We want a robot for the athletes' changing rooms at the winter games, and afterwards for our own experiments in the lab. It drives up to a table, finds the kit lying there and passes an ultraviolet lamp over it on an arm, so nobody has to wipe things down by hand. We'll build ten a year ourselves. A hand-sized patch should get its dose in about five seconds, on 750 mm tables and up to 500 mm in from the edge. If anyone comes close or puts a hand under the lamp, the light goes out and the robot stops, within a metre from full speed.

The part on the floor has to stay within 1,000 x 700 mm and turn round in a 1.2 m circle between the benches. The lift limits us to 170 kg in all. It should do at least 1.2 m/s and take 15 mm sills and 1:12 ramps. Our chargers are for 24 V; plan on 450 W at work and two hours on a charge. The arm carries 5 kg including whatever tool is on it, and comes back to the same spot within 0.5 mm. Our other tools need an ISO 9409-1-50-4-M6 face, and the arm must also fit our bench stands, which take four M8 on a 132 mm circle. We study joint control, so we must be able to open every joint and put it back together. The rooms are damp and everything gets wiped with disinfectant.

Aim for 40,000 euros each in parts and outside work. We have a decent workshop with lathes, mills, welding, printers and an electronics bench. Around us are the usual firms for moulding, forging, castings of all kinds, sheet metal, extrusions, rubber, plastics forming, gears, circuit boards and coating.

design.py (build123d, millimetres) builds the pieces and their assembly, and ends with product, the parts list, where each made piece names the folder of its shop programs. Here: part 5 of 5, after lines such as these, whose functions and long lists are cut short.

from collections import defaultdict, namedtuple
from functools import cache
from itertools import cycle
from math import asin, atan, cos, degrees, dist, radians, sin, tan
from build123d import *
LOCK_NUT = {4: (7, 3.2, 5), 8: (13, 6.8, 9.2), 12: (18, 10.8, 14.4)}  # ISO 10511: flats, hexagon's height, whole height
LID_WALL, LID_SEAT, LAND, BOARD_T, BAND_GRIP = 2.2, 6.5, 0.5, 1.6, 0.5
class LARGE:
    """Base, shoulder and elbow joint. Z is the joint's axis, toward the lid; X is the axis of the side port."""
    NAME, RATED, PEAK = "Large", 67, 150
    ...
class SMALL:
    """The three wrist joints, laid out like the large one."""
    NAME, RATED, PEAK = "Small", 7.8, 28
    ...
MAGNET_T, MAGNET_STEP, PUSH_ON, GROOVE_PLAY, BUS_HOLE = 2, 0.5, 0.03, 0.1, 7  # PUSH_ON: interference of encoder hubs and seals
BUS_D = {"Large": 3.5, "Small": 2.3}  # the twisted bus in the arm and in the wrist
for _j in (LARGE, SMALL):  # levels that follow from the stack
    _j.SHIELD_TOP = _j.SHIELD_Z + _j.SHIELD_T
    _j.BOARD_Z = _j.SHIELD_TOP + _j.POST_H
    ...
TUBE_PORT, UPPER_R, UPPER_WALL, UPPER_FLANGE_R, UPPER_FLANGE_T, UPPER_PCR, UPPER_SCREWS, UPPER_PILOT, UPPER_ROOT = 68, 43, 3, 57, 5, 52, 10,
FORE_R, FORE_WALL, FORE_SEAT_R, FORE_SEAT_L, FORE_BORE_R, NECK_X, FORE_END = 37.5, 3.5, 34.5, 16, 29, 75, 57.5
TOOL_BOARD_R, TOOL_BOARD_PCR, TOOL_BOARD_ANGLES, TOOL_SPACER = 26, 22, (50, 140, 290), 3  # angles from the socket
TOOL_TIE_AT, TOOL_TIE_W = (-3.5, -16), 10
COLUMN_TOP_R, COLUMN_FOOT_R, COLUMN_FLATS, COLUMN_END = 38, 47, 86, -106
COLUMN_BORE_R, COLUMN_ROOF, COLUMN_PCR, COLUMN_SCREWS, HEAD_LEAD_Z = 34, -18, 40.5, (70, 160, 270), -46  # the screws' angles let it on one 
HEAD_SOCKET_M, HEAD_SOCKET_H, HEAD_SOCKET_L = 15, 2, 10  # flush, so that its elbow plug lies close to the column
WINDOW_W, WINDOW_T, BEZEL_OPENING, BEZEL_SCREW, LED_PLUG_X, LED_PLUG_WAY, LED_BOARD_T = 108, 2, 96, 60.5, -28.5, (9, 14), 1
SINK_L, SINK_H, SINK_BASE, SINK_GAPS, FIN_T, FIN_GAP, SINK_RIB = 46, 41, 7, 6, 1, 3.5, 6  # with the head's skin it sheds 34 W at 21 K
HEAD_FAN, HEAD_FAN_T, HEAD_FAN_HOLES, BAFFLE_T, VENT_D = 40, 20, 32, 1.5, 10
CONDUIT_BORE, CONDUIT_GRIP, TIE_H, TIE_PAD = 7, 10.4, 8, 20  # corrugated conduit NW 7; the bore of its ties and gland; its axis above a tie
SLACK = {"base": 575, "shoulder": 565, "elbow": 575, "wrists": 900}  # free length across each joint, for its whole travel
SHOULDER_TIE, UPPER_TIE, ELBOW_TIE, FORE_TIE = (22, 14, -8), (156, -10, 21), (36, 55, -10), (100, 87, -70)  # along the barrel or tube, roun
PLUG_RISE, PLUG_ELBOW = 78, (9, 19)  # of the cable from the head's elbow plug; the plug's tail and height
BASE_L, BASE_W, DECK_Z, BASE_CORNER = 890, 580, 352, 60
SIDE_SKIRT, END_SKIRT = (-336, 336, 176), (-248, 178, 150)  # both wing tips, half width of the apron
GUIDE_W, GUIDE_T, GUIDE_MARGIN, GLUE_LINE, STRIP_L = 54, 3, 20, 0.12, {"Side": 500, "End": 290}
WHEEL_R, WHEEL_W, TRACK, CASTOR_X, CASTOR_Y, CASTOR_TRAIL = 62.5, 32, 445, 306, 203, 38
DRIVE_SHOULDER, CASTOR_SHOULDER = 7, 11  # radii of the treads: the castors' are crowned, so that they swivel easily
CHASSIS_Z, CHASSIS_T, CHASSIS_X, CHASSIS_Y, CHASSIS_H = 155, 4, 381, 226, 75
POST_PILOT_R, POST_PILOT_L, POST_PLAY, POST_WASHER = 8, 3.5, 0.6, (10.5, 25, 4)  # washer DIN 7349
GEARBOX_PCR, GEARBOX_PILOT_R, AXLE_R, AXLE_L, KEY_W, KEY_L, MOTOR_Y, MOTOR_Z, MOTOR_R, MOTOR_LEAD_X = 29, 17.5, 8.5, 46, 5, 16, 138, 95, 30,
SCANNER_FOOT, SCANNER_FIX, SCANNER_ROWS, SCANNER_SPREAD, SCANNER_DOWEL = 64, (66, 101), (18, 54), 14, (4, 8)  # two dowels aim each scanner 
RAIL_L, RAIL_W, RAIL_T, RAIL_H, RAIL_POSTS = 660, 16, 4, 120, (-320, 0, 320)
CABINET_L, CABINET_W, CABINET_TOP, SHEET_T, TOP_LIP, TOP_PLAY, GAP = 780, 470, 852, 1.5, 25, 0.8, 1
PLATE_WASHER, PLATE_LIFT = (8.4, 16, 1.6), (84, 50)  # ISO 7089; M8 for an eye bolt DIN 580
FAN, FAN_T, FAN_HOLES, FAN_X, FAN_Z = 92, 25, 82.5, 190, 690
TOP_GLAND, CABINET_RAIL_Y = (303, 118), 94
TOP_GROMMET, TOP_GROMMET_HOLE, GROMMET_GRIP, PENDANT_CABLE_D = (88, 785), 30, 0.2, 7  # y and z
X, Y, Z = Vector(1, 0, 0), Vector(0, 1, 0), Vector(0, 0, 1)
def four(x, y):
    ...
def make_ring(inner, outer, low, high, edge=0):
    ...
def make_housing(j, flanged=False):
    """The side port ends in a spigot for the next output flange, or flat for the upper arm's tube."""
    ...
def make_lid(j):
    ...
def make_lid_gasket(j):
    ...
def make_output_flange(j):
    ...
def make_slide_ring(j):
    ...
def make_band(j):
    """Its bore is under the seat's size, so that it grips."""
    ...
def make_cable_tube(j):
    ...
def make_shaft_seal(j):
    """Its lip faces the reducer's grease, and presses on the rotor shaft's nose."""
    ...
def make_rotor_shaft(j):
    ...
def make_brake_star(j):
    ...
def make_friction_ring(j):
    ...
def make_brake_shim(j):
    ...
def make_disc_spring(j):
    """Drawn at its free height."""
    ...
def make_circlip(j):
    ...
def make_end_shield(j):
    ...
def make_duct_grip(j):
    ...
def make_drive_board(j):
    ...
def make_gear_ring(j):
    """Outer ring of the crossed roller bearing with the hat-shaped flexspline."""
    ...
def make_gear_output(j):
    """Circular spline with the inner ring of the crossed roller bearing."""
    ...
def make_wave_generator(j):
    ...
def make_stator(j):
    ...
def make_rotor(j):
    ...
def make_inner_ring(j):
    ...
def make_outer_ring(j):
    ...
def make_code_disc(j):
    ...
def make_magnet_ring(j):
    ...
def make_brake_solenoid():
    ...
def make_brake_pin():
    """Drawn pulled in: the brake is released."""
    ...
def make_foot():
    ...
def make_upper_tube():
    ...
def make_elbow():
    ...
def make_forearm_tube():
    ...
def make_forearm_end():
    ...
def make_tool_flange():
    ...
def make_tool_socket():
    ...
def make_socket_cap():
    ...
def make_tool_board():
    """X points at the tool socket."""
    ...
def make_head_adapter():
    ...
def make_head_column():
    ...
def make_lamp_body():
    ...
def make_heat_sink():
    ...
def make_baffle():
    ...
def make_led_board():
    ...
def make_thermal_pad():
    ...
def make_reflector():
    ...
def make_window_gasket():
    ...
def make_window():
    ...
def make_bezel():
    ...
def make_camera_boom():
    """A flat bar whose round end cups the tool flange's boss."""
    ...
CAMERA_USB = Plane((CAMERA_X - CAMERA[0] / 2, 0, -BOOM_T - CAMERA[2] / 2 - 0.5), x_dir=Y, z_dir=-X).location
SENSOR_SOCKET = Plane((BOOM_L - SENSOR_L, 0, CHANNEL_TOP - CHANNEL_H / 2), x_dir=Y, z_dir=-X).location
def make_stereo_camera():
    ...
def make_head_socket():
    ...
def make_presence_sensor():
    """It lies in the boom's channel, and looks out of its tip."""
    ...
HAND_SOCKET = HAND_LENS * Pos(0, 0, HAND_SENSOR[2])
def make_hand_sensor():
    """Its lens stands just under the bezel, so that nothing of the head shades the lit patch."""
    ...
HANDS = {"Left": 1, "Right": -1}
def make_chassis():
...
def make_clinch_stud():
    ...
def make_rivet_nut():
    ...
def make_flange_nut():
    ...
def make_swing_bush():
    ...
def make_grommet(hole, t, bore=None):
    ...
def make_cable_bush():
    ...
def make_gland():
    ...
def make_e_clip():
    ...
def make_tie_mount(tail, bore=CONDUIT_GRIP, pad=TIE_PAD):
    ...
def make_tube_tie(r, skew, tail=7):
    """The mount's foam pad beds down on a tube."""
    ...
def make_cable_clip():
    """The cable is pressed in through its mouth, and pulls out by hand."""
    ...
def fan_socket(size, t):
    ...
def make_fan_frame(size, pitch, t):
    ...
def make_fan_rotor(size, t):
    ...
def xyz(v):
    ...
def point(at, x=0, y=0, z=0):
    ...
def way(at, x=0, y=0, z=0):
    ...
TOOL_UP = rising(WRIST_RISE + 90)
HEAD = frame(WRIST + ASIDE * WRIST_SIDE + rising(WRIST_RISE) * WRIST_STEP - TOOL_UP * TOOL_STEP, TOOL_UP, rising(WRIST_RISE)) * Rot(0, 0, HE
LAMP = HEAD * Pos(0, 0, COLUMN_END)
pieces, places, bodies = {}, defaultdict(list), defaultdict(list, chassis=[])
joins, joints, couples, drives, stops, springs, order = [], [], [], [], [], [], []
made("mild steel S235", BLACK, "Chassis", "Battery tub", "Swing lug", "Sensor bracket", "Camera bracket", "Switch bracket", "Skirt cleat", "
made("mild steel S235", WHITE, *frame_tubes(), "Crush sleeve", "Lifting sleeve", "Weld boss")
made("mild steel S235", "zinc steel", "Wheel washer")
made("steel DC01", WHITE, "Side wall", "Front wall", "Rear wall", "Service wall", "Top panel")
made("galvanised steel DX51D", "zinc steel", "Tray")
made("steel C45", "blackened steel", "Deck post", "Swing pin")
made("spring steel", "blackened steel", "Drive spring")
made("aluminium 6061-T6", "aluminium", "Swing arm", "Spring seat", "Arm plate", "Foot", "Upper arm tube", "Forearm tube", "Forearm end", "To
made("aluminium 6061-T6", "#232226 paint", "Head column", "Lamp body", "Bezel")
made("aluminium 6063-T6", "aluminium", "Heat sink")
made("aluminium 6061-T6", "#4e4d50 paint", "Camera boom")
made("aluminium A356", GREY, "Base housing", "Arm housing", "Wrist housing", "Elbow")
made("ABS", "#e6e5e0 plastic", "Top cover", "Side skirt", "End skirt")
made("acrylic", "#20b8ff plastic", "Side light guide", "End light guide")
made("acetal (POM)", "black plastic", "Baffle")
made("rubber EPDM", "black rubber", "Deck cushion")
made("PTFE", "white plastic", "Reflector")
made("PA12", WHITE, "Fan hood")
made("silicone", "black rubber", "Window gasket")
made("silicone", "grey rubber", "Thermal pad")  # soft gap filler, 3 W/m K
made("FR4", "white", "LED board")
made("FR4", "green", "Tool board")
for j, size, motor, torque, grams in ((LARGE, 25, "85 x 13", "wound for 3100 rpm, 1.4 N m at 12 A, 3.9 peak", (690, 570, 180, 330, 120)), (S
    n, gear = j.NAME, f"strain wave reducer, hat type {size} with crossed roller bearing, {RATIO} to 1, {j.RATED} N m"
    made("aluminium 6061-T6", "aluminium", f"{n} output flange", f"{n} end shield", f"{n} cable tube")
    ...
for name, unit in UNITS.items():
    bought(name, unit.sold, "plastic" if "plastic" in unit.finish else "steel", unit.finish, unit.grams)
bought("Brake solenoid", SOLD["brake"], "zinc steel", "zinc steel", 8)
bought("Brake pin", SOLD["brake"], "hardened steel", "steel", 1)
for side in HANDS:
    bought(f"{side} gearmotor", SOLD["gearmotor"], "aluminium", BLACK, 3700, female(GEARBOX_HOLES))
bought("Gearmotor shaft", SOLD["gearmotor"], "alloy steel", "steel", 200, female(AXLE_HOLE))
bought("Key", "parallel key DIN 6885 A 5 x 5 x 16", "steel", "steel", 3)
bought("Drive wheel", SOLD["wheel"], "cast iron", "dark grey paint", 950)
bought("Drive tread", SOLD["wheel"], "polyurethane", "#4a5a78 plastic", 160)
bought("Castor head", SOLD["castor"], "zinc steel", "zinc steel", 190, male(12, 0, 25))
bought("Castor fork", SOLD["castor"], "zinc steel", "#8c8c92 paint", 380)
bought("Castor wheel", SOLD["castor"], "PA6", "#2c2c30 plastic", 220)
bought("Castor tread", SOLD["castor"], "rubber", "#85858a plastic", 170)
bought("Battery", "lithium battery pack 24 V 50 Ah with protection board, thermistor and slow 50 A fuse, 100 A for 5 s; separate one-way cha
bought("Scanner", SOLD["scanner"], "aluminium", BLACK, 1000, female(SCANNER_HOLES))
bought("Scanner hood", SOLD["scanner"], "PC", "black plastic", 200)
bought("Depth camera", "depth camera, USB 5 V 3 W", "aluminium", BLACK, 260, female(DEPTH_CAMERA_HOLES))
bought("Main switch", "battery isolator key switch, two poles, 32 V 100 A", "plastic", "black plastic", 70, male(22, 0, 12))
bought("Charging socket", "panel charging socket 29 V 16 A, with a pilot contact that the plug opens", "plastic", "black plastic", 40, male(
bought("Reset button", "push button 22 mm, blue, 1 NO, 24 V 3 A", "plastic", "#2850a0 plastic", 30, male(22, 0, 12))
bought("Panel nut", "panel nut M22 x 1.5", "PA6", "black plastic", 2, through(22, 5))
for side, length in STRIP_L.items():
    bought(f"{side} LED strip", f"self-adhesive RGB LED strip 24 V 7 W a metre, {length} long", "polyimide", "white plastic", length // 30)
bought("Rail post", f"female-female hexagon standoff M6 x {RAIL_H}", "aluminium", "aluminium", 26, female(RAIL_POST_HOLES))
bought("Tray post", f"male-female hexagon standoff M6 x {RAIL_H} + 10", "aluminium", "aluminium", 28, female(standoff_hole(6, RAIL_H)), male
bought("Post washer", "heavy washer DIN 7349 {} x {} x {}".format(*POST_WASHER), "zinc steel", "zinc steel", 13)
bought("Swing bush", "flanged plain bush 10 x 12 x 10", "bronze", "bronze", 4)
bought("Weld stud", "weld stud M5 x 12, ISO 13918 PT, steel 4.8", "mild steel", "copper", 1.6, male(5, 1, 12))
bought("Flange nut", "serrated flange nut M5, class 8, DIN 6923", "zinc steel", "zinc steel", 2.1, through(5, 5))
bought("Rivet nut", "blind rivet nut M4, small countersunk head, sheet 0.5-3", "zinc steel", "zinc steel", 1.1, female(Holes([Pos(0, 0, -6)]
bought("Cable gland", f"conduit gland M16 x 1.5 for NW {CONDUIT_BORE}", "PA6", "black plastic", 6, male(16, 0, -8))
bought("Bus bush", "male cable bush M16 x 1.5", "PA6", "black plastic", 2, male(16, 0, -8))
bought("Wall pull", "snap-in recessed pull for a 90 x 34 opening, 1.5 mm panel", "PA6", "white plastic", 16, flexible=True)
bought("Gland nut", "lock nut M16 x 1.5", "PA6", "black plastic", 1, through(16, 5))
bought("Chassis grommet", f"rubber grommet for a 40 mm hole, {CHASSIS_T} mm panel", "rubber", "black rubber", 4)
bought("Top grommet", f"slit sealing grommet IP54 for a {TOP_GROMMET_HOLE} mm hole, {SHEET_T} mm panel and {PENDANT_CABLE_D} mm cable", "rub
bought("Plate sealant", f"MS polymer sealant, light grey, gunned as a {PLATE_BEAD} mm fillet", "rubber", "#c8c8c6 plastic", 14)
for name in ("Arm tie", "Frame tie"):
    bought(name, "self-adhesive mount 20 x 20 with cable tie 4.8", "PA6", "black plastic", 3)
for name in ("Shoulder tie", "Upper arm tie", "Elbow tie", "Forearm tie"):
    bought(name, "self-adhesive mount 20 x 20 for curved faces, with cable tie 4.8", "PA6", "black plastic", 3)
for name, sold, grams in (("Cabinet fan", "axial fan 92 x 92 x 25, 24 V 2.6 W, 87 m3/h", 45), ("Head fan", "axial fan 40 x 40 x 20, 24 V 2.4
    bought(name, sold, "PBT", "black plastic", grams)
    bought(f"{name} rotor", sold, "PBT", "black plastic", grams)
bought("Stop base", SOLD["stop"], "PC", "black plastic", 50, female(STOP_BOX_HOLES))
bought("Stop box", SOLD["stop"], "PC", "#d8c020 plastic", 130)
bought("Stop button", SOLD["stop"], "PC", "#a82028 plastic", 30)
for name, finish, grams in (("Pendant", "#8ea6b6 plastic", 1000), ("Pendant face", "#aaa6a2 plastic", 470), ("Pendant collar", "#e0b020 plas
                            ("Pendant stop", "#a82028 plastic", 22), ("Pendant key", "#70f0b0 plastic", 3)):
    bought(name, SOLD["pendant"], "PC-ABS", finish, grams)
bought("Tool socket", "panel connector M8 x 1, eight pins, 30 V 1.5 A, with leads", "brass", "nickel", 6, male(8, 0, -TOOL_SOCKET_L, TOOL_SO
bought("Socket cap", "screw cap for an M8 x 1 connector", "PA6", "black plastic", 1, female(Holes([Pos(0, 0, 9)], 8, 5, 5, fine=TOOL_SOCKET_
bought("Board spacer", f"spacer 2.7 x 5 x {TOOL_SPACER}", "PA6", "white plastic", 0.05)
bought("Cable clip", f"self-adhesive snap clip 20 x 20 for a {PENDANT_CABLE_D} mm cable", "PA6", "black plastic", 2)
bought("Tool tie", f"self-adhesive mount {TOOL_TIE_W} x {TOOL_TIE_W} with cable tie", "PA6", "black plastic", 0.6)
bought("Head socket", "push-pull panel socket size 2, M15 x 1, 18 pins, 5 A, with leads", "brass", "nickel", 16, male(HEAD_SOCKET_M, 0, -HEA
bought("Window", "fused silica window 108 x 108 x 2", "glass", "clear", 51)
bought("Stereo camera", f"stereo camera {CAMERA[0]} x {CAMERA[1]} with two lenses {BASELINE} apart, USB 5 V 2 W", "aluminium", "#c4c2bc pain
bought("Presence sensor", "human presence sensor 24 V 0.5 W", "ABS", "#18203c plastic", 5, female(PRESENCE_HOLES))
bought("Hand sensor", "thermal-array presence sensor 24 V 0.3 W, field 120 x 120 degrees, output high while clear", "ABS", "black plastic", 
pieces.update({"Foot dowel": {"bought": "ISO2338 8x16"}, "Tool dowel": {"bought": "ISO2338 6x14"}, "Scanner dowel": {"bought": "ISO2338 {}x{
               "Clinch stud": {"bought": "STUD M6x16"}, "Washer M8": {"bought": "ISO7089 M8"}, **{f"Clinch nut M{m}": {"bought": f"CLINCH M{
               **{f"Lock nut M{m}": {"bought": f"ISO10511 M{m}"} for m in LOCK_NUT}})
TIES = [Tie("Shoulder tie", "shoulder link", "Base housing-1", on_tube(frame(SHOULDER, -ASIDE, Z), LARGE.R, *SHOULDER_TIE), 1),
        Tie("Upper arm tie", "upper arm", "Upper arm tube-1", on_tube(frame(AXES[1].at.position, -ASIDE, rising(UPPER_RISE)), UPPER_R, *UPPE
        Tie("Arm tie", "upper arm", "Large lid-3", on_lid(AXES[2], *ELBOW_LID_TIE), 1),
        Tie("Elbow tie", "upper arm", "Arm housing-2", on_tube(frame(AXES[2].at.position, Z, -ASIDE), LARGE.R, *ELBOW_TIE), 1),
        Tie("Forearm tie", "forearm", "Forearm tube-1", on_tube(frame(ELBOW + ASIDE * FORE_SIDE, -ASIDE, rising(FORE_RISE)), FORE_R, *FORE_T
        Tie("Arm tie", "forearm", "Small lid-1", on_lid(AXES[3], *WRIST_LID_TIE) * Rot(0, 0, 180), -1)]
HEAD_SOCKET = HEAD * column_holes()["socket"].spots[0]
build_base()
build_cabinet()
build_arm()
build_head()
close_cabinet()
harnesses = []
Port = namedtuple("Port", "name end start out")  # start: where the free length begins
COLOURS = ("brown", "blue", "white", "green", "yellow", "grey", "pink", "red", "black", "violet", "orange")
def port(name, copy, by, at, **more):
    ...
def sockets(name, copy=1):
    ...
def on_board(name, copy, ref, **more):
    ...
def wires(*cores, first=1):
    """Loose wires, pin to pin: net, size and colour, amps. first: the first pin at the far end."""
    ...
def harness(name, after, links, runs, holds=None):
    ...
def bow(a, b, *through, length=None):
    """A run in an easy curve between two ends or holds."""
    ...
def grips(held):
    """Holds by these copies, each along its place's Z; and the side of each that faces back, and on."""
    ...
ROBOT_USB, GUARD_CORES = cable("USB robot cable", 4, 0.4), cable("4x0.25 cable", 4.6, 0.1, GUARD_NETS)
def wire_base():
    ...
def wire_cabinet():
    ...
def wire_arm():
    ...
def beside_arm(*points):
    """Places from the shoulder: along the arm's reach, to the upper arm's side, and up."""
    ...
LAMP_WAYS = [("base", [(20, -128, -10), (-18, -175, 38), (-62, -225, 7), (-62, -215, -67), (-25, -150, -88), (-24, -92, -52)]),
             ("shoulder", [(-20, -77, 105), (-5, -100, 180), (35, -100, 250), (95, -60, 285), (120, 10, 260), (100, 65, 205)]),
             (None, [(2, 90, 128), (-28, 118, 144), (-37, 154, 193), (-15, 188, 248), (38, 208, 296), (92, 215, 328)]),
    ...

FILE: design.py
def wire_lamp():
    """From the cabinet along the outside of the arm, tied on both sides of shoulder and elbow and at the wrist, to the head's socket; and from there inside the head."""
    def in_head(*points):
        return [xyz(point(HEAD, *p)) for p in points]

    def fine(nets, amps, colours):
        return [(net, f"AWG26 PTFE {colour}", amps) for net, colour in zip(nets.split(), colours)]

    lamp, computer, mouth = sockets("Lamp driver"), sockets("Vision computer"), HEAD_SOCKET * Pos(0, 0, HEAD_SOCKET_H) * Rot(0, 0, PLUG_RISE)
    plug = port("head", "Head socket-1", "push-pull 18", mouth, fitted_in_place=True, exit=xyz(way(mouth, y=1)))._replace(start=point(mouth, 0, *PLUG_ELBOW), out=way(mouth, y=1))
    cores = {"out": [("ANODE", "AWG22 PTFE red", 1.4), *fine("K1 K2 K3 K4", 0.35, ("black", "brown", "blue", "green")), *fine("NTC1 NTC2", 0.01, ("yellow", "violet"))],
             "fan": fine("FAN+ FAN-", 0.1, ("orange", "grey")), "guard": fine("GUARD+ GUARD- PRESENT HAND", 0.02, COLOURS)}
    ties = [(f"{tie.name}-{places[tie.name].index(tie.at) + 1}", tie.at * Pos(0, 0, TIE_H) * Rot(0, 90 * tie.onward, 0)) for tie in TIES]
    holds, back, on = grips([("Cable gland-1", Pos(*TOP_GLAND, CABINET_TOP)), *ties])
    fork = Port("fork", None, Vector(*TOP_GLAND, CABINET_TOP - 125), -Z)
    holds["fork"] = {"at": xyz(fork.start), "along": xyz(Z)}
    outside = [bow(a, b, *beside_arm(*through), length=SLACK.get(joint)) for a, b, (joint, through) in zip(on, [*back[1:], plug], LAMP_WAYS)]
    runs = [*[{"via": bow(lamp[key], fork), "cover": "sleeve"} for key in cores], bow(computer["usb"], fork, (-150, 140, 590), (215, 135, 630)),
            *[{"via": via, "cover": f"conduit {CONDUIT_BORE}"} for via in (["fork", 126, "grip0"], *outside)]]
    links = [(lamp[key], plug, wires(*cores[key], first=first)) for key, first in zip(cores, (1, 8, 10))]
    harness("Lamp cable", "@lamp", [*links, (computer["usb"], plug, ROBOT_USB)], runs, holds)
    leads = [port("socket", "Head socket-1", "lead", HEAD_SOCKET * Pos(*at, -HEAD_SOCKET_L) * Rot(180, 0, 0)) for at in (*four(3, 3), (0, 0))]
    # With the board screwed home, the LED lead's spare length is drawn up through the column's mouth and taped to the wall, clear of the fan
    leds, stow = on_board("leds", "LED board-1", "J1"), HEAD * Rot(0, 0, 265) * Pos(COLUMN_BORE_R - 2.2, 0, -41)
    via = [leads[0].name, 72, *in_head((-20, 8, -33), (-21, -10, -28), (-11, -26, -28)), "stow", 91, *in_head((-13, -28, -54), (-26, -15, -54), (LED_PLUG_X, -1, COLUMN_END + SINK_H)), leds.name]
    harness("LED leads", "Head socket-1", [(leads[0], leds, wires(*cores["out"]))], [{"via": via, "cover": "sleeve"}],
            {"stow": {"by": "tape", "on": "Head column-1", "at": xyz(stow.position), "along": xyz(-TOOL_UP), "after": "Reflector-1"}})
    loads = [("Head fan leads", port("fan", "Head fan-1", "JST PH 2", places["Head fan"][0] * fan_socket(HEAD_FAN, HEAD_FAN_T), fitted_in_place=True), wires(*cores["fan"]), 42, [(-12, 22, -38), (-10, 29, -46)]),
             ("Sensor leads", port("sensor", "Presence sensor-1", "JST PH 3", HEAD * SENSOR_SOCKET, fitted_in_place=True), wires(*cores["guard"][:3]), 192,
              [(0, 10, -31), (27, 5, -40), (42, 3, HEAD_LEAD_Z + 1), (62, 5, -39), (78, 5, -24), (72, 5, -11), (58, 4, -7), (53, 1, -3), (60, -2, 0), (80, 0, 0)]),
             ("Camera lead", port("camera", "Stereo camera-1", "JST PH 4", HEAD * CAMERA_USB, fitted_in_place=True), ROBOT_USB, 141, [(0, 0, -32), (26, -2, -42), (42, -2, HEAD_LEAD_Z + 1)]),
             ("Hand sensor leads", port("hand", "Hand sensor-1", "JST PH 3", LAMP * HAND_SOCKET, fitted_in_place=True), wires(*cores["guard"][:2], cores["guard"][3]), 128,
              [(-6, 16, -34), (6, 26, -38), (10, 41, -38), (9, 54, -54), (2, 70, -82)])]
    for (name, load, conductors, length, through), lead in zip(loads, leads[1:]):
        harness(name, {"fan": "Head socket-1", "hand": "Hand sensor-1"}.get(load.name, "@lamp"), [(lead, load, conductors)], [{"via": [lead.name, length, *in_head(*through), load.name], "cover": "sleeve"}])


wire_base()
wire_cabinet()
wire_arm()
wire_lamp()


def copies(piece, name):
    return [at * piece for at in places[name]]


if __name__ == "__main__":
    assembly = Compound(children=[
        *copies(make_chassis(), "Chassis"),  # Chassis
        *copies(make_clinch_stud(), "Clinch stud"),  # Clinch stud
        *copies(make_battery_tub(), "Battery tub"),  # Battery tub
        *copies(make_swing_lug(), "Swing lug"),  # Swing lug
        *copies(make_grommet(40, CHASSIS_T), "Chassis grommet"),  # Chassis grommet
        *copies(make_deck_post(), "Deck post"),  # Deck post
        *copies(make_ring(POST_WASHER[0] / 2, POST_WASHER[1] / 2, 0, POST_WASHER[2]), "Post washer"),  # Post washer
        *copies(make_connector_post(), "Connector post"),  # Connector post
        *copies(make_battery(), "Battery"),  # Battery
        *copies(make_swing_arm(), "Swing arm"),  # Swing arm
        *copies(make_swing_bush(), "Swing bush"),  # Swing bush
        *copies(make_gearmotor(HANDS["Left"]), "Left gearmotor"),  # Left gearmotor
        *copies(make_gearmotor(HANDS["Right"]), "Right gearmotor"),  # Right gearmotor
        *copies(make_axle(), "Gearmotor shaft"),  # Gearmotor shaft
        *copies(make_key(), "Key"),  # Key
        *copies(make_wheel_hub(AXLE_R, AXLE_L + 0.5 - HUB_Z, keyed=True), "Drive wheel"),  # Drive wheel
        *copies(make_tread(DRIVE_SHOULDER), "Drive tread"),  # Drive tread
        *copies(make_wheel_washer(), "Wheel washer"),  # Wheel washer
        *copies(make_spring_seat(), "Spring seat"),  # Spring seat
        *copies(make_drive_spring(), "Drive spring"),  # Drive spring
        *copies(make_swing_pin(), "Swing pin"),  # Swing pin
        *copies(make_e_clip(), "E-clip"),  # E-clip
        *copies(make_castor_head(), "Castor head"),  # Castor head
        *copies(make_castor_fork(), "Castor fork"),  # Castor fork
        *copies(make_wheel_hub(5.05, WHEEL_W), "Castor wheel"),  # Castor wheel
        *copies(make_tread(CASTOR_SHOULDER), "Castor tread"),  # Castor tread
        *copies(make_nut(12, *LOCK_NUT[12]), "Lock nut M12"),  # Lock nut M12
        *copies(make_sensor_bracket(), "Sensor bracket"),  # Sensor bracket
        *copies(make_dowel(*SCANNER_DOWEL), "Scanner dowel"),  # Scanner dowel
        *copies(make_camera_bracket(), "Camera bracket"),  # Camera bracket
        *copies(make_scanner_body(), "Scanner"),  # Scanner
        *copies(make_scanner_hood(), "Scanner hood"),  # Scanner hood

        *copies(make_depth_camera(), "Depth camera"),  # Depth camera
        *copies(make_switch_bracket(), "Switch bracket"),  # Switch bracket
        *copies(make_panel_device("key"), "Main switch"),  # Main switch
        *copies(make_nut(22, 27, 5), "Panel nut"),  # Panel nut
        *copies(make_panel_device("socket"), "Charging socket"),  # Charging socket
        *copies(make_unit("Fuse block"), "Fuse block"),  # Fuse block
        *copies(make_unit("Contactor"), "Contactor"),  # Contactor
        *copies(make_unit("Motor controller"), "Motor controller"),  # Motor controller
        *copies(make_unit("Safety controller"), "Safety controller"),  # Safety controller
        *copies(make_unit("Navigation computer"), "Navigation computer"),  # Navigation computer
        *copies(make_unit("Light driver"), "Light driver"),  # Light driver
        *copies(make_unit("Router"), "Router"),  # Router
        *copies(make_rail_post(), "Rail post"),  # Rail post
        *copies(make_cable_rail(), "Cable rail"),  # Cable rail
        *copies(make_led_strip(STRIP_L["Side"]), "Side LED strip"),  # Side LED strip
        *copies(make_skirt(SIDE_SKIRT), "Side skirt"),  # Side skirt
        *copies(make_skirt_cleat(), "Skirt cleat"),  # Skirt cleat
        *copies(make_light_guide(SIDE_SKIRT), "Side light guide"),  # Side light guide
        *copies(make_led_strip(STRIP_L["End"]), "End LED strip"),  # End LED strip
        *copies(make_skirt(END_SKIRT, END_SKIRT_HOLES), "End skirt"),  # End skirt
        *copies(make_light_guide(END_SKIRT), "End light guide"),  # End light guide
        *copies(make_deck_cushion(), "Deck cushion"),  # Deck cushion
        *copies(make_top_cover(), "Top cover"),  # Top cover
        *copies(make_frame_tube("Corner post"), "Corner post"),  # Corner post
        *copies(make_frame_tube("Bottom side rail"), "Bottom side rail"),  # Bottom side rail
        *copies(make_frame_tube("Top side rail"), "Top side rail"),  # Top side rail
        *copies(make_frame_tube("Bottom end rail"), "Bottom end rail"),  # Bottom end rail
        *copies(make_frame_tube("Top end rail"), "Top end rail"),  # Top end rail
        *copies(make_frame_tube("Deck bearer"), "Deck bearer"),  # Deck bearer
        *copies(make_frame_tube("Arm bearer"), "Arm bearer"),  # Arm bearer
        *copies(make_crush_sleeve(), "Crush sleeve"),  # Crush sleeve
        *copies(make_lifting_sleeve(), "Lifting sleeve"),  # Lifting sleeve
        *copies(make_weld_stud(), "Weld stud"),  # Weld stud
        *copies(make_rivet_nut(), "Rivet nut"),  # Rivet nut
        *copies(make_wall("Side wall"), "Side wall"),  # Side wall
        *copies(make_flange_nut(), "Flange nut"),  # Flange nut
        *copies(make_wall("Front wall"), "Front wall"),  # Front wall
        *copies(make_wall("Rear wall"), "Rear wall"),  # Rear wall
        *copies(make_stop_base(), "Stop base"),  # Stop base
        *copies(make_stop_box(), "Stop box"),  # Stop box
        *copies(make_mushroom(18, 24), "Stop button"),  # Stop button
        *copies(make_arm_plate(), "Arm plate"),  # Arm plate
        *copies(make_nut(8, *LOCK_NUT[8]), "Lock nut M8"),  # Lock nut M8
        *copies(make_dowel(8, 16), "Foot dowel"),  # Foot dowel
        *copies(make_top_panel(), "Top panel"),  # Top panel
        *copies(make_weld_boss(), "Weld boss"),  # Weld boss
        *copies(make_grommet(TOP_GROMMET_HOLE, SHEET_T, PENDANT_CABLE_D - GROMMET_GRIP), "Top grommet"),  # Top grommet
        *copies(make_plate_sealant(), "Plate sealant"),  # Plate sealant
        *copies(make_gland(), "Cable gland"),  # Cable gland
        *copies(make_nut(16, 22, 5), "Gland nut"),  # Gland nut
        *copies(make_tray(), "Tray"),  # Tray
        *copies(make_unit("Deck connector"), "Deck connector"),  # Deck connector
        *copies(make_box_keeper(), "Box keeper"),  # Box keeper
        *copies(make_pull(), "Wall pull"),  # Wall pull
        *copies(make_panel_device("button"), "Reset button"),  # Reset button
        *copies(make_cable_bush(), "Bus bush"),  # Bus bush
        *copies(make_ring(PLATE_WASHER[0] / 2, PLATE_WASHER[1] / 2, 0, PLATE_WASHER[2]), "Washer M8"),  # Washer M8
        *copies(make_clinch_nut(4), "Clinch nut M4"),  # Clinch nut M4
        *copies(make_clinch_nut(6), "Clinch nut M6"),  # Clinch nut M6
        *copies(make_unit("Arm control box"), "Arm control box"),  # Arm control box
        *copies(make_unit("Inverter"), "Inverter"),  # Inverter
        *copies(make_unit("Vision computer"), "Vision computer"),  # Vision computer
        *copies(make_unit("Network switch"), "Network switch"),  # Network switch
        *copies(make_unit("Safety relay"), "Safety relay"),  # Safety relay
        *copies(make_unit("Guard relay"), "Guard relay"),  # Guard relay
        *copies(make_unit("Lamp driver"), "Lamp driver"),  # Lamp driver
        *copies(make_standoff(6, RAIL_H, 10), "Tray post"),  # Tray post
        *copies(make_foot(), "Foot"),  # Foot
        *copies(make_housing(LARGE), "Base housing"),  # Base housing
        *copies(make_stator(LARGE), "Large stator"),  # Large stator
        *copies(make_rotor_shaft(LARGE), "Large rotor shaft"),  # Large rotor shaft
        *copies(make_rotor(LARGE), "Large rotor"),  # Large rotor
        *copies(make_inner_ring(LARGE), "Large bearing inner ring"),  # Large bearing inner ring
        *copies(make_outer_ring(LARGE), "Large bearing outer ring"),  # Large bearing outer ring
        *copies(make_end_shield(LARGE), "Large end shield"),  # Large end shield
        *copies(make_standoff(LARGE.LID_M, LARGE.POST_H, LARGE.POST_STUD), "Large standoff"),  # Large standoff
        *copies(make_gear_ring(LARGE), "Large flexspline ring"),  # Large flexspline ring
        *copies(make_gear_output(LARGE), "Large circular spline"),  # Large circular spline
        *copies(make_wave_generator(LARGE), "Large wave generator"),  # Large wave generator
        *copies(make_output_flange(LARGE), "Large output flange"),  # Large output flange
        *copies(make_cable_tube(LARGE), "Large cable tube"),  # Large cable tube
        *copies(make_slide_ring(LARGE), "Large slide ring"),  # Large slide ring
        *copies(make_brake_star(LARGE), "Large brake star"),  # Large brake star
        *copies(make_brake_solenoid(), "Brake solenoid"),  # Brake solenoid
        *copies(make_brake_pin(), "Brake pin"),  # Brake pin
        *copies(make_code_disc(LARGE), "Large code disc"),  # Large code disc
        *copies(make_magnet_ring(LARGE), "Large magnet ring"),  # Large magnet ring
        *copies(make_drive_board(LARGE), "Large drive board"),  # Large drive board
        *copies(make_band(LARGE), "Large band"),  # Large band
        *copies(make_housing(LARGE, flanged=True), "Arm housing"),  # Arm housing
        *copies(make_upper_tube(), "Upper arm tube"),  # Upper arm tube
        *copies(make_elbow(), "Elbow"),  # Elbow
        *copies(make_forearm_tube(), "Forearm tube"),  # Forearm tube
        *copies(make_forearm_end(), "Forearm end"),  # Forearm end
        *copies(make_housing(SMALL), "Wrist housing"),  # Wrist housing
        *copies(make_stator(SMALL), "Small stator"),  # Small stator
        *copies(make_rotor_shaft(SMALL), "Small rotor shaft"),  # Small rotor shaft
        *copies(make_rotor(SMALL), "Small rotor"),  # Small rotor
        *copies(make_inner_ring(SMALL), "Small bearing inner ring"),  # Small bearing inner ring
        *copies(make_outer_ring(SMALL), "Small bearing outer ring"),  # Small bearing outer ring
        *copies(make_end_shield(SMALL), "Small end shield"),  # Small end shield
        *copies(make_standoff(SMALL.LID_M, SMALL.POST_H, SMALL.POST_STUD), "Small standoff"),  # Small standoff
        *copies(make_gear_ring(SMALL), "Small flexspline ring"),  # Small flexspline ring
        *copies(make_gear_output(SMALL), "Small circular spline"),  # Small circular spline
        *copies(make_wave_generator(SMALL), "Small wave generator"),  # Small wave generator
        *copies(make_output_flange(SMALL), "Small output flange"),  # Small output flange
        *copies(make_cable_tube(SMALL), "Small cable tube"),  # Small cable tube
        *copies(make_slide_ring(SMALL), "Small slide ring"),  # Small slide ring
        *copies(make_brake_star(SMALL), "Small brake star"),  # Small brake star
        *copies(make_friction_ring(LARGE), "Large friction ring"),  # Large friction ring
        *copies(make_brake_shim(LARGE), "Large brake shim"),  # Large brake shim
        *copies(make_disc_spring(LARGE), "Large disc spring"),  # Large disc spring
        *copies(make_circlip(LARGE), "Large circlip"),  # Large circlip
        *copies(make_shaft_seal(LARGE), "Large shaft seal"),  # Large shaft seal
        *copies(make_duct_grip(LARGE), "Large duct grip"),  # Large duct grip
        *copies(make_grommet(BUS_HOLE, BOARD_T, BUS_D["Large"]), "Large bus grommet"),  # Large bus grommet
        *copies(make_friction_ring(SMALL), "Small friction ring"),  # Small friction ring
        *copies(make_brake_shim(SMALL), "Small brake shim"),  # Small brake shim
        *copies(make_disc_spring(SMALL), "Small disc spring"),  # Small disc spring
        *copies(make_circlip(SMALL), "Small circlip"),  # Small circlip
        *copies(make_shaft_seal(SMALL), "Small shaft seal"),  # Small shaft seal
        *copies(make_duct_grip(SMALL), "Small duct grip"),  # Small duct grip
        *copies(make_grommet(BUS_HOLE, BOARD_T, BUS_D["Small"]), "Small bus grommet"),  # Small bus grommet
        *copies(make_code_disc(SMALL), "Small code disc"),  # Small code disc
        *copies(make_magnet_ring(SMALL), "Small magnet ring"),  # Small magnet ring
        *copies(make_drive_board(SMALL), "Small drive board"),  # Small drive board
        *copies(make_band(SMALL), "Small band"),  # Small band
        *copies(make_tool_flange(), "Tool flange"),  # Tool flange
        *copies(make_tool_socket(), "Tool socket"),  # Tool socket
        *copies(make_socket_cap(), "Socket cap"),  # Socket cap
        *copies(make_tool_board(), "Tool board"),  # Tool board
        *copies(make_tie_mount(3, BUS_D["Small"], TOOL_TIE_W), "Tool tie"),  # Tool tie
        *copies(make_ring(1.35, 2.5, 0, TOOL_SPACER), "Board spacer"),  # Board spacer
        *copies(make_dowel(6, 14), "Tool dowel"),  # Tool dowel
        *copies(make_lid_gasket(LARGE), "Large lid gasket"),  # Large lid gasket
        *copies(make_lid(LARGE), "Large lid"),  # Large lid
        *copies(make_lid_gasket(SMALL), "Small lid gasket"),  # Small lid gasket
        *copies(make_lid(SMALL), "Small lid"),  # Small lid
        *copies(make_tube_tie(LARGE.R, SHOULDER_TIE[2], 84), "Shoulder tie"),  # Shoulder tie
        *copies(make_tube_tie(UPPER_R, UPPER_TIE[2]), "Upper arm tie"),  # Upper arm tie
        *copies(make_tube_tie(LARGE.R, ELBOW_TIE[2]), "Elbow tie"),  # Elbow tie
        *copies(make_tube_tie(FORE_R, FORE_TIE[2]), "Forearm tie"),  # Forearm tie
        *copies(make_tie_mount(78), "Arm tie"),  # Arm tie
        *copies(make_camera_boom(), "Camera boom"),  # Camera boom
        *copies(make_presence_sensor(), "Presence sensor"),  # Presence sensor
        *copies(make_hand_sensor(), "Hand sensor"),  # Hand sensor
        *copies(make_stereo_camera(), "Stereo camera"),  # Stereo camera
        *copies(make_head_column(), "Head column"),  # Head column
        *copies(make_head_adapter(), "Head adapter"),  # Head adapter
        *copies(make_head_socket(), "Head socket"),  # Head socket
        *copies(make_lamp_body(), "Lamp body"),  # Lamp body
        *copies(make_heat_sink(), "Heat sink"),  # Heat sink
        *copies(make_baffle(), "Baffle"),  # Baffle
        *copies(make_fan_frame(HEAD_FAN, HEAD_FAN_HOLES, HEAD_FAN_T), "Head fan"),  # Head fan
        *copies(make_fan_rotor(HEAD_FAN, HEAD_FAN_T), "Head fan rotor"),  # Head fan rotor
        *copies(make_thermal_pad(), "Thermal pad"),  # Thermal pad
        *copies(make_led_board(), "LED board"),  # LED board
        *copies(make_reflector(), "Reflector"),  # Reflector
        *copies(make_window_gasket(), "Window gasket"),  # Window gasket
        *copies(make_window(), "Window"),  # Window
        *copies(make_bezel(), "Bezel"),  # Bezel
        *copies(make_tie_mount(7, 7.2), "Frame tie"),  # Frame tie
        *copies(make_cable_clip(), "Cable clip"),  # Cable clip
        *copies(make_pendant(), "Pendant"),  # Pendant
        *copies(make_pendant_face(), "Pendant face"),  # Pendant face
        *copies(make_ring(0, 24, 0, 4, 1), "Pendant collar"),  # Pendant collar
        *copies(make_mushroom(8, 12), "Pendant stop"),  # Pendant stop
        *copies(make_ring(0, 7, 0, 2, 0.5), "Pendant key"),  # Pendant key
        *copies(make_wall("Service wall"), "Service wall"),  # Service wall
        *copies(make_fan_hood(), "Fan hood"),  # Fan hood
        *copies(make_fan_frame(FAN, FAN_HOLES, FAN_T), "Cabinet fan"),  # Cabinet fan
        *copies(make_fan_rotor(FAN, FAN_T), "Cabinet fan rotor"),  # Cabinet fan rotor
        *copies(make_nut(4, *LOCK_NUT[4]), "Lock nut M4"),  # Lock nut M4
        *copies(make_screw("ISO4762", 10, 20), "Cap screw M10x20"),  # Cap screw M10x20
        *copies(make_screw("ISO4762", 10, 25), "Cap screw M10x25"),  # Cap screw M10x25
        *copies(make_screw("ISO7380", 8, 12), "Button screw M8x12"),  # Button screw M8x12
        *copies(make_screw("ISO4026", 8, 8), "Set screw M8x8"),  # Set screw M8x8
        *copies(make_screw("ISO4762", 3, 5), "Cap screw M3x5"),  # Cap screw M3x5
        *copies(make_screw("ISO7380", 6, 12), "Button screw M6x12"),  # Button screw M6x12
        *copies(make_screw("ISO4762", 6, 30), "Cap screw M6x30"),  # Cap screw M6x30
        *copies(make_screw("ISO4762", 6, 16), "Cap screw M6x16"),  # Cap screw M6x16
        *copies(make_screw("ISO4762", 4, 16), "Cap screw M4x16"),  # Cap screw M4x16
        *copies(make_screw("ISO4762", 4, 12), "Cap screw M4x12"),  # Cap screw M4x12
        *copies(make_screw("ISO4762", 5, 10), "Cap screw M5x10"),  # Cap screw M5x10
        *copies(make_screw("ISO7380", 4, 8), "Button screw M4x8"),  # Button screw M4x8
        *copies(make_screw("ISO7380", 4, 6), "Button screw M4x6"),  # Button screw M4x6
        *copies(make_screw("ISO4762", 8, 60), "Cap screw M8x60"),  # Cap screw M8x60
        *copies(make_screw("ISO7380", 4, 12), "Button screw M4x12"),  # Button screw M4x12
        *copies(make_screw("ISO4762", 8, 20), "Cap screw M8x20"),  # Cap screw M8x20
        *copies(make_screw("ISO4762", 4, 35), "Cap screw M4x35"),  # Cap screw M4x35
        *copies(make_screw("ISO4762", 3, 8), "Cap screw M3x8"),  # Cap screw M3x8
        *copies(make_screw("ISO4762", 3, 6), "Cap screw M3x6"),  # Cap screw M3x6
        *copies(make_screw("ISO10642", 4, 10), "Countersunk screw M4x10"),  # Countersunk screw M4x10
        *copies(make_screw("ISO10642", 3, 8), "Countersunk screw M3x8"),  # Countersunk screw M3x8
        *copies(make_screw("ISO10642", 3, 16), "Countersunk screw M3x16"),  # Countersunk screw M3x16
        *copies(make_screw("ISO4762", 3, 20), "Cap screw M3x20"),  # Cap screw M3x20
        *copies(make_screw("ISO4762", 3, 10), "Cap screw M3x10"),  # Cap screw M3x10
        *copies(make_screw("ISO4762", 2.5, 6), "Cap screw M2.5x6"),  # Cap screw M2.5x6
        *copies(make_screw("ISO4762", 3, 12), "Cap screw M3x12"),  # Cap screw M3x12
        *copies(make_screw("ISO4762", 2.5, 12), "Cap screw M2.5x12"),  # Cap screw M2.5x12
        *copies(make_screw("ISO4762", 3, 30), "Cap screw M3x30"),  # Cap screw M3x30
        *copies(make_screw("ISO4762", 6, 25), "Cap screw M6x25"),  # Cap screw M6x25
        *copies(make_screw("ISO7380", 4, 35), "Button screw M4x35"),  # Button screw M4x35
    ])

    product = {
        "name": "Ultraviolet disinfection mobile manipulator",
        "yearly": 10,
        "pieces": pieces, "bodies": bodies, "joins": joins, "joints": joints, "stops": stops, "couples": couples, "springs": springs,
        "drives": drives, "harnesses": harnesses, "order": order,
        "tools": [{"on": "Tool flange-1", "at": xyz(HEAD.position), "payload_kg": 5}],  # the arm's rating, of which the lamp head takes a third
        "rolls": {"along": [1, 0, 0], "wheels": [["left wheel", "Drive tread-1"], ["right wheel", "Drive tread-2"], *[[f"castor {k} wheel", f"Castor tread-{k}"] for k in range(1, 5)]]},
        "show": [{"move": {"shoulder": 28, "elbow": -8, "wrist 1": 20}, "seconds": 1},
                 {"move": {"roll": 400}, "seconds": 1.4},
                 {"move": {"base": -45, "shoulder": -22, "elbow": 34, "wrist 1": 17, "wrist 2": 15, "wrist 3": 45}, "seconds": 1.2},
                 {"light": True, "seconds": 0.3},
                 {"move": {"base": 25, "wrist 2": -15, "wrist 3": -20}, "seconds": 1.6},
                 {"move": {"shoulder": -4, "elbow": 4, "wrist 1": 5, "wrist 2": 0}, "seconds": 0.7},
                 {"move": {"base": -30, "wrist 3": 35}, "seconds": 1.2},
                 {"move": {"base": 0, "shoulder": 0, "elbow": 0, "wrist 1": 0, "wrist 3": 0}, "seconds": 0.8}],
        "spec": {"grams": 148000,  # an estimate: base 67.5 kg, cabinet with equipment 60, arm 18.4, head 1.7
                 "size": [None, BASE_W, None], "volts": 24, "watts": 450, "run_hours": 2,
                 "mates": [["Tool flange-1", "PCD 50"], ["Foot-1", "PCD 132"]]},
    }
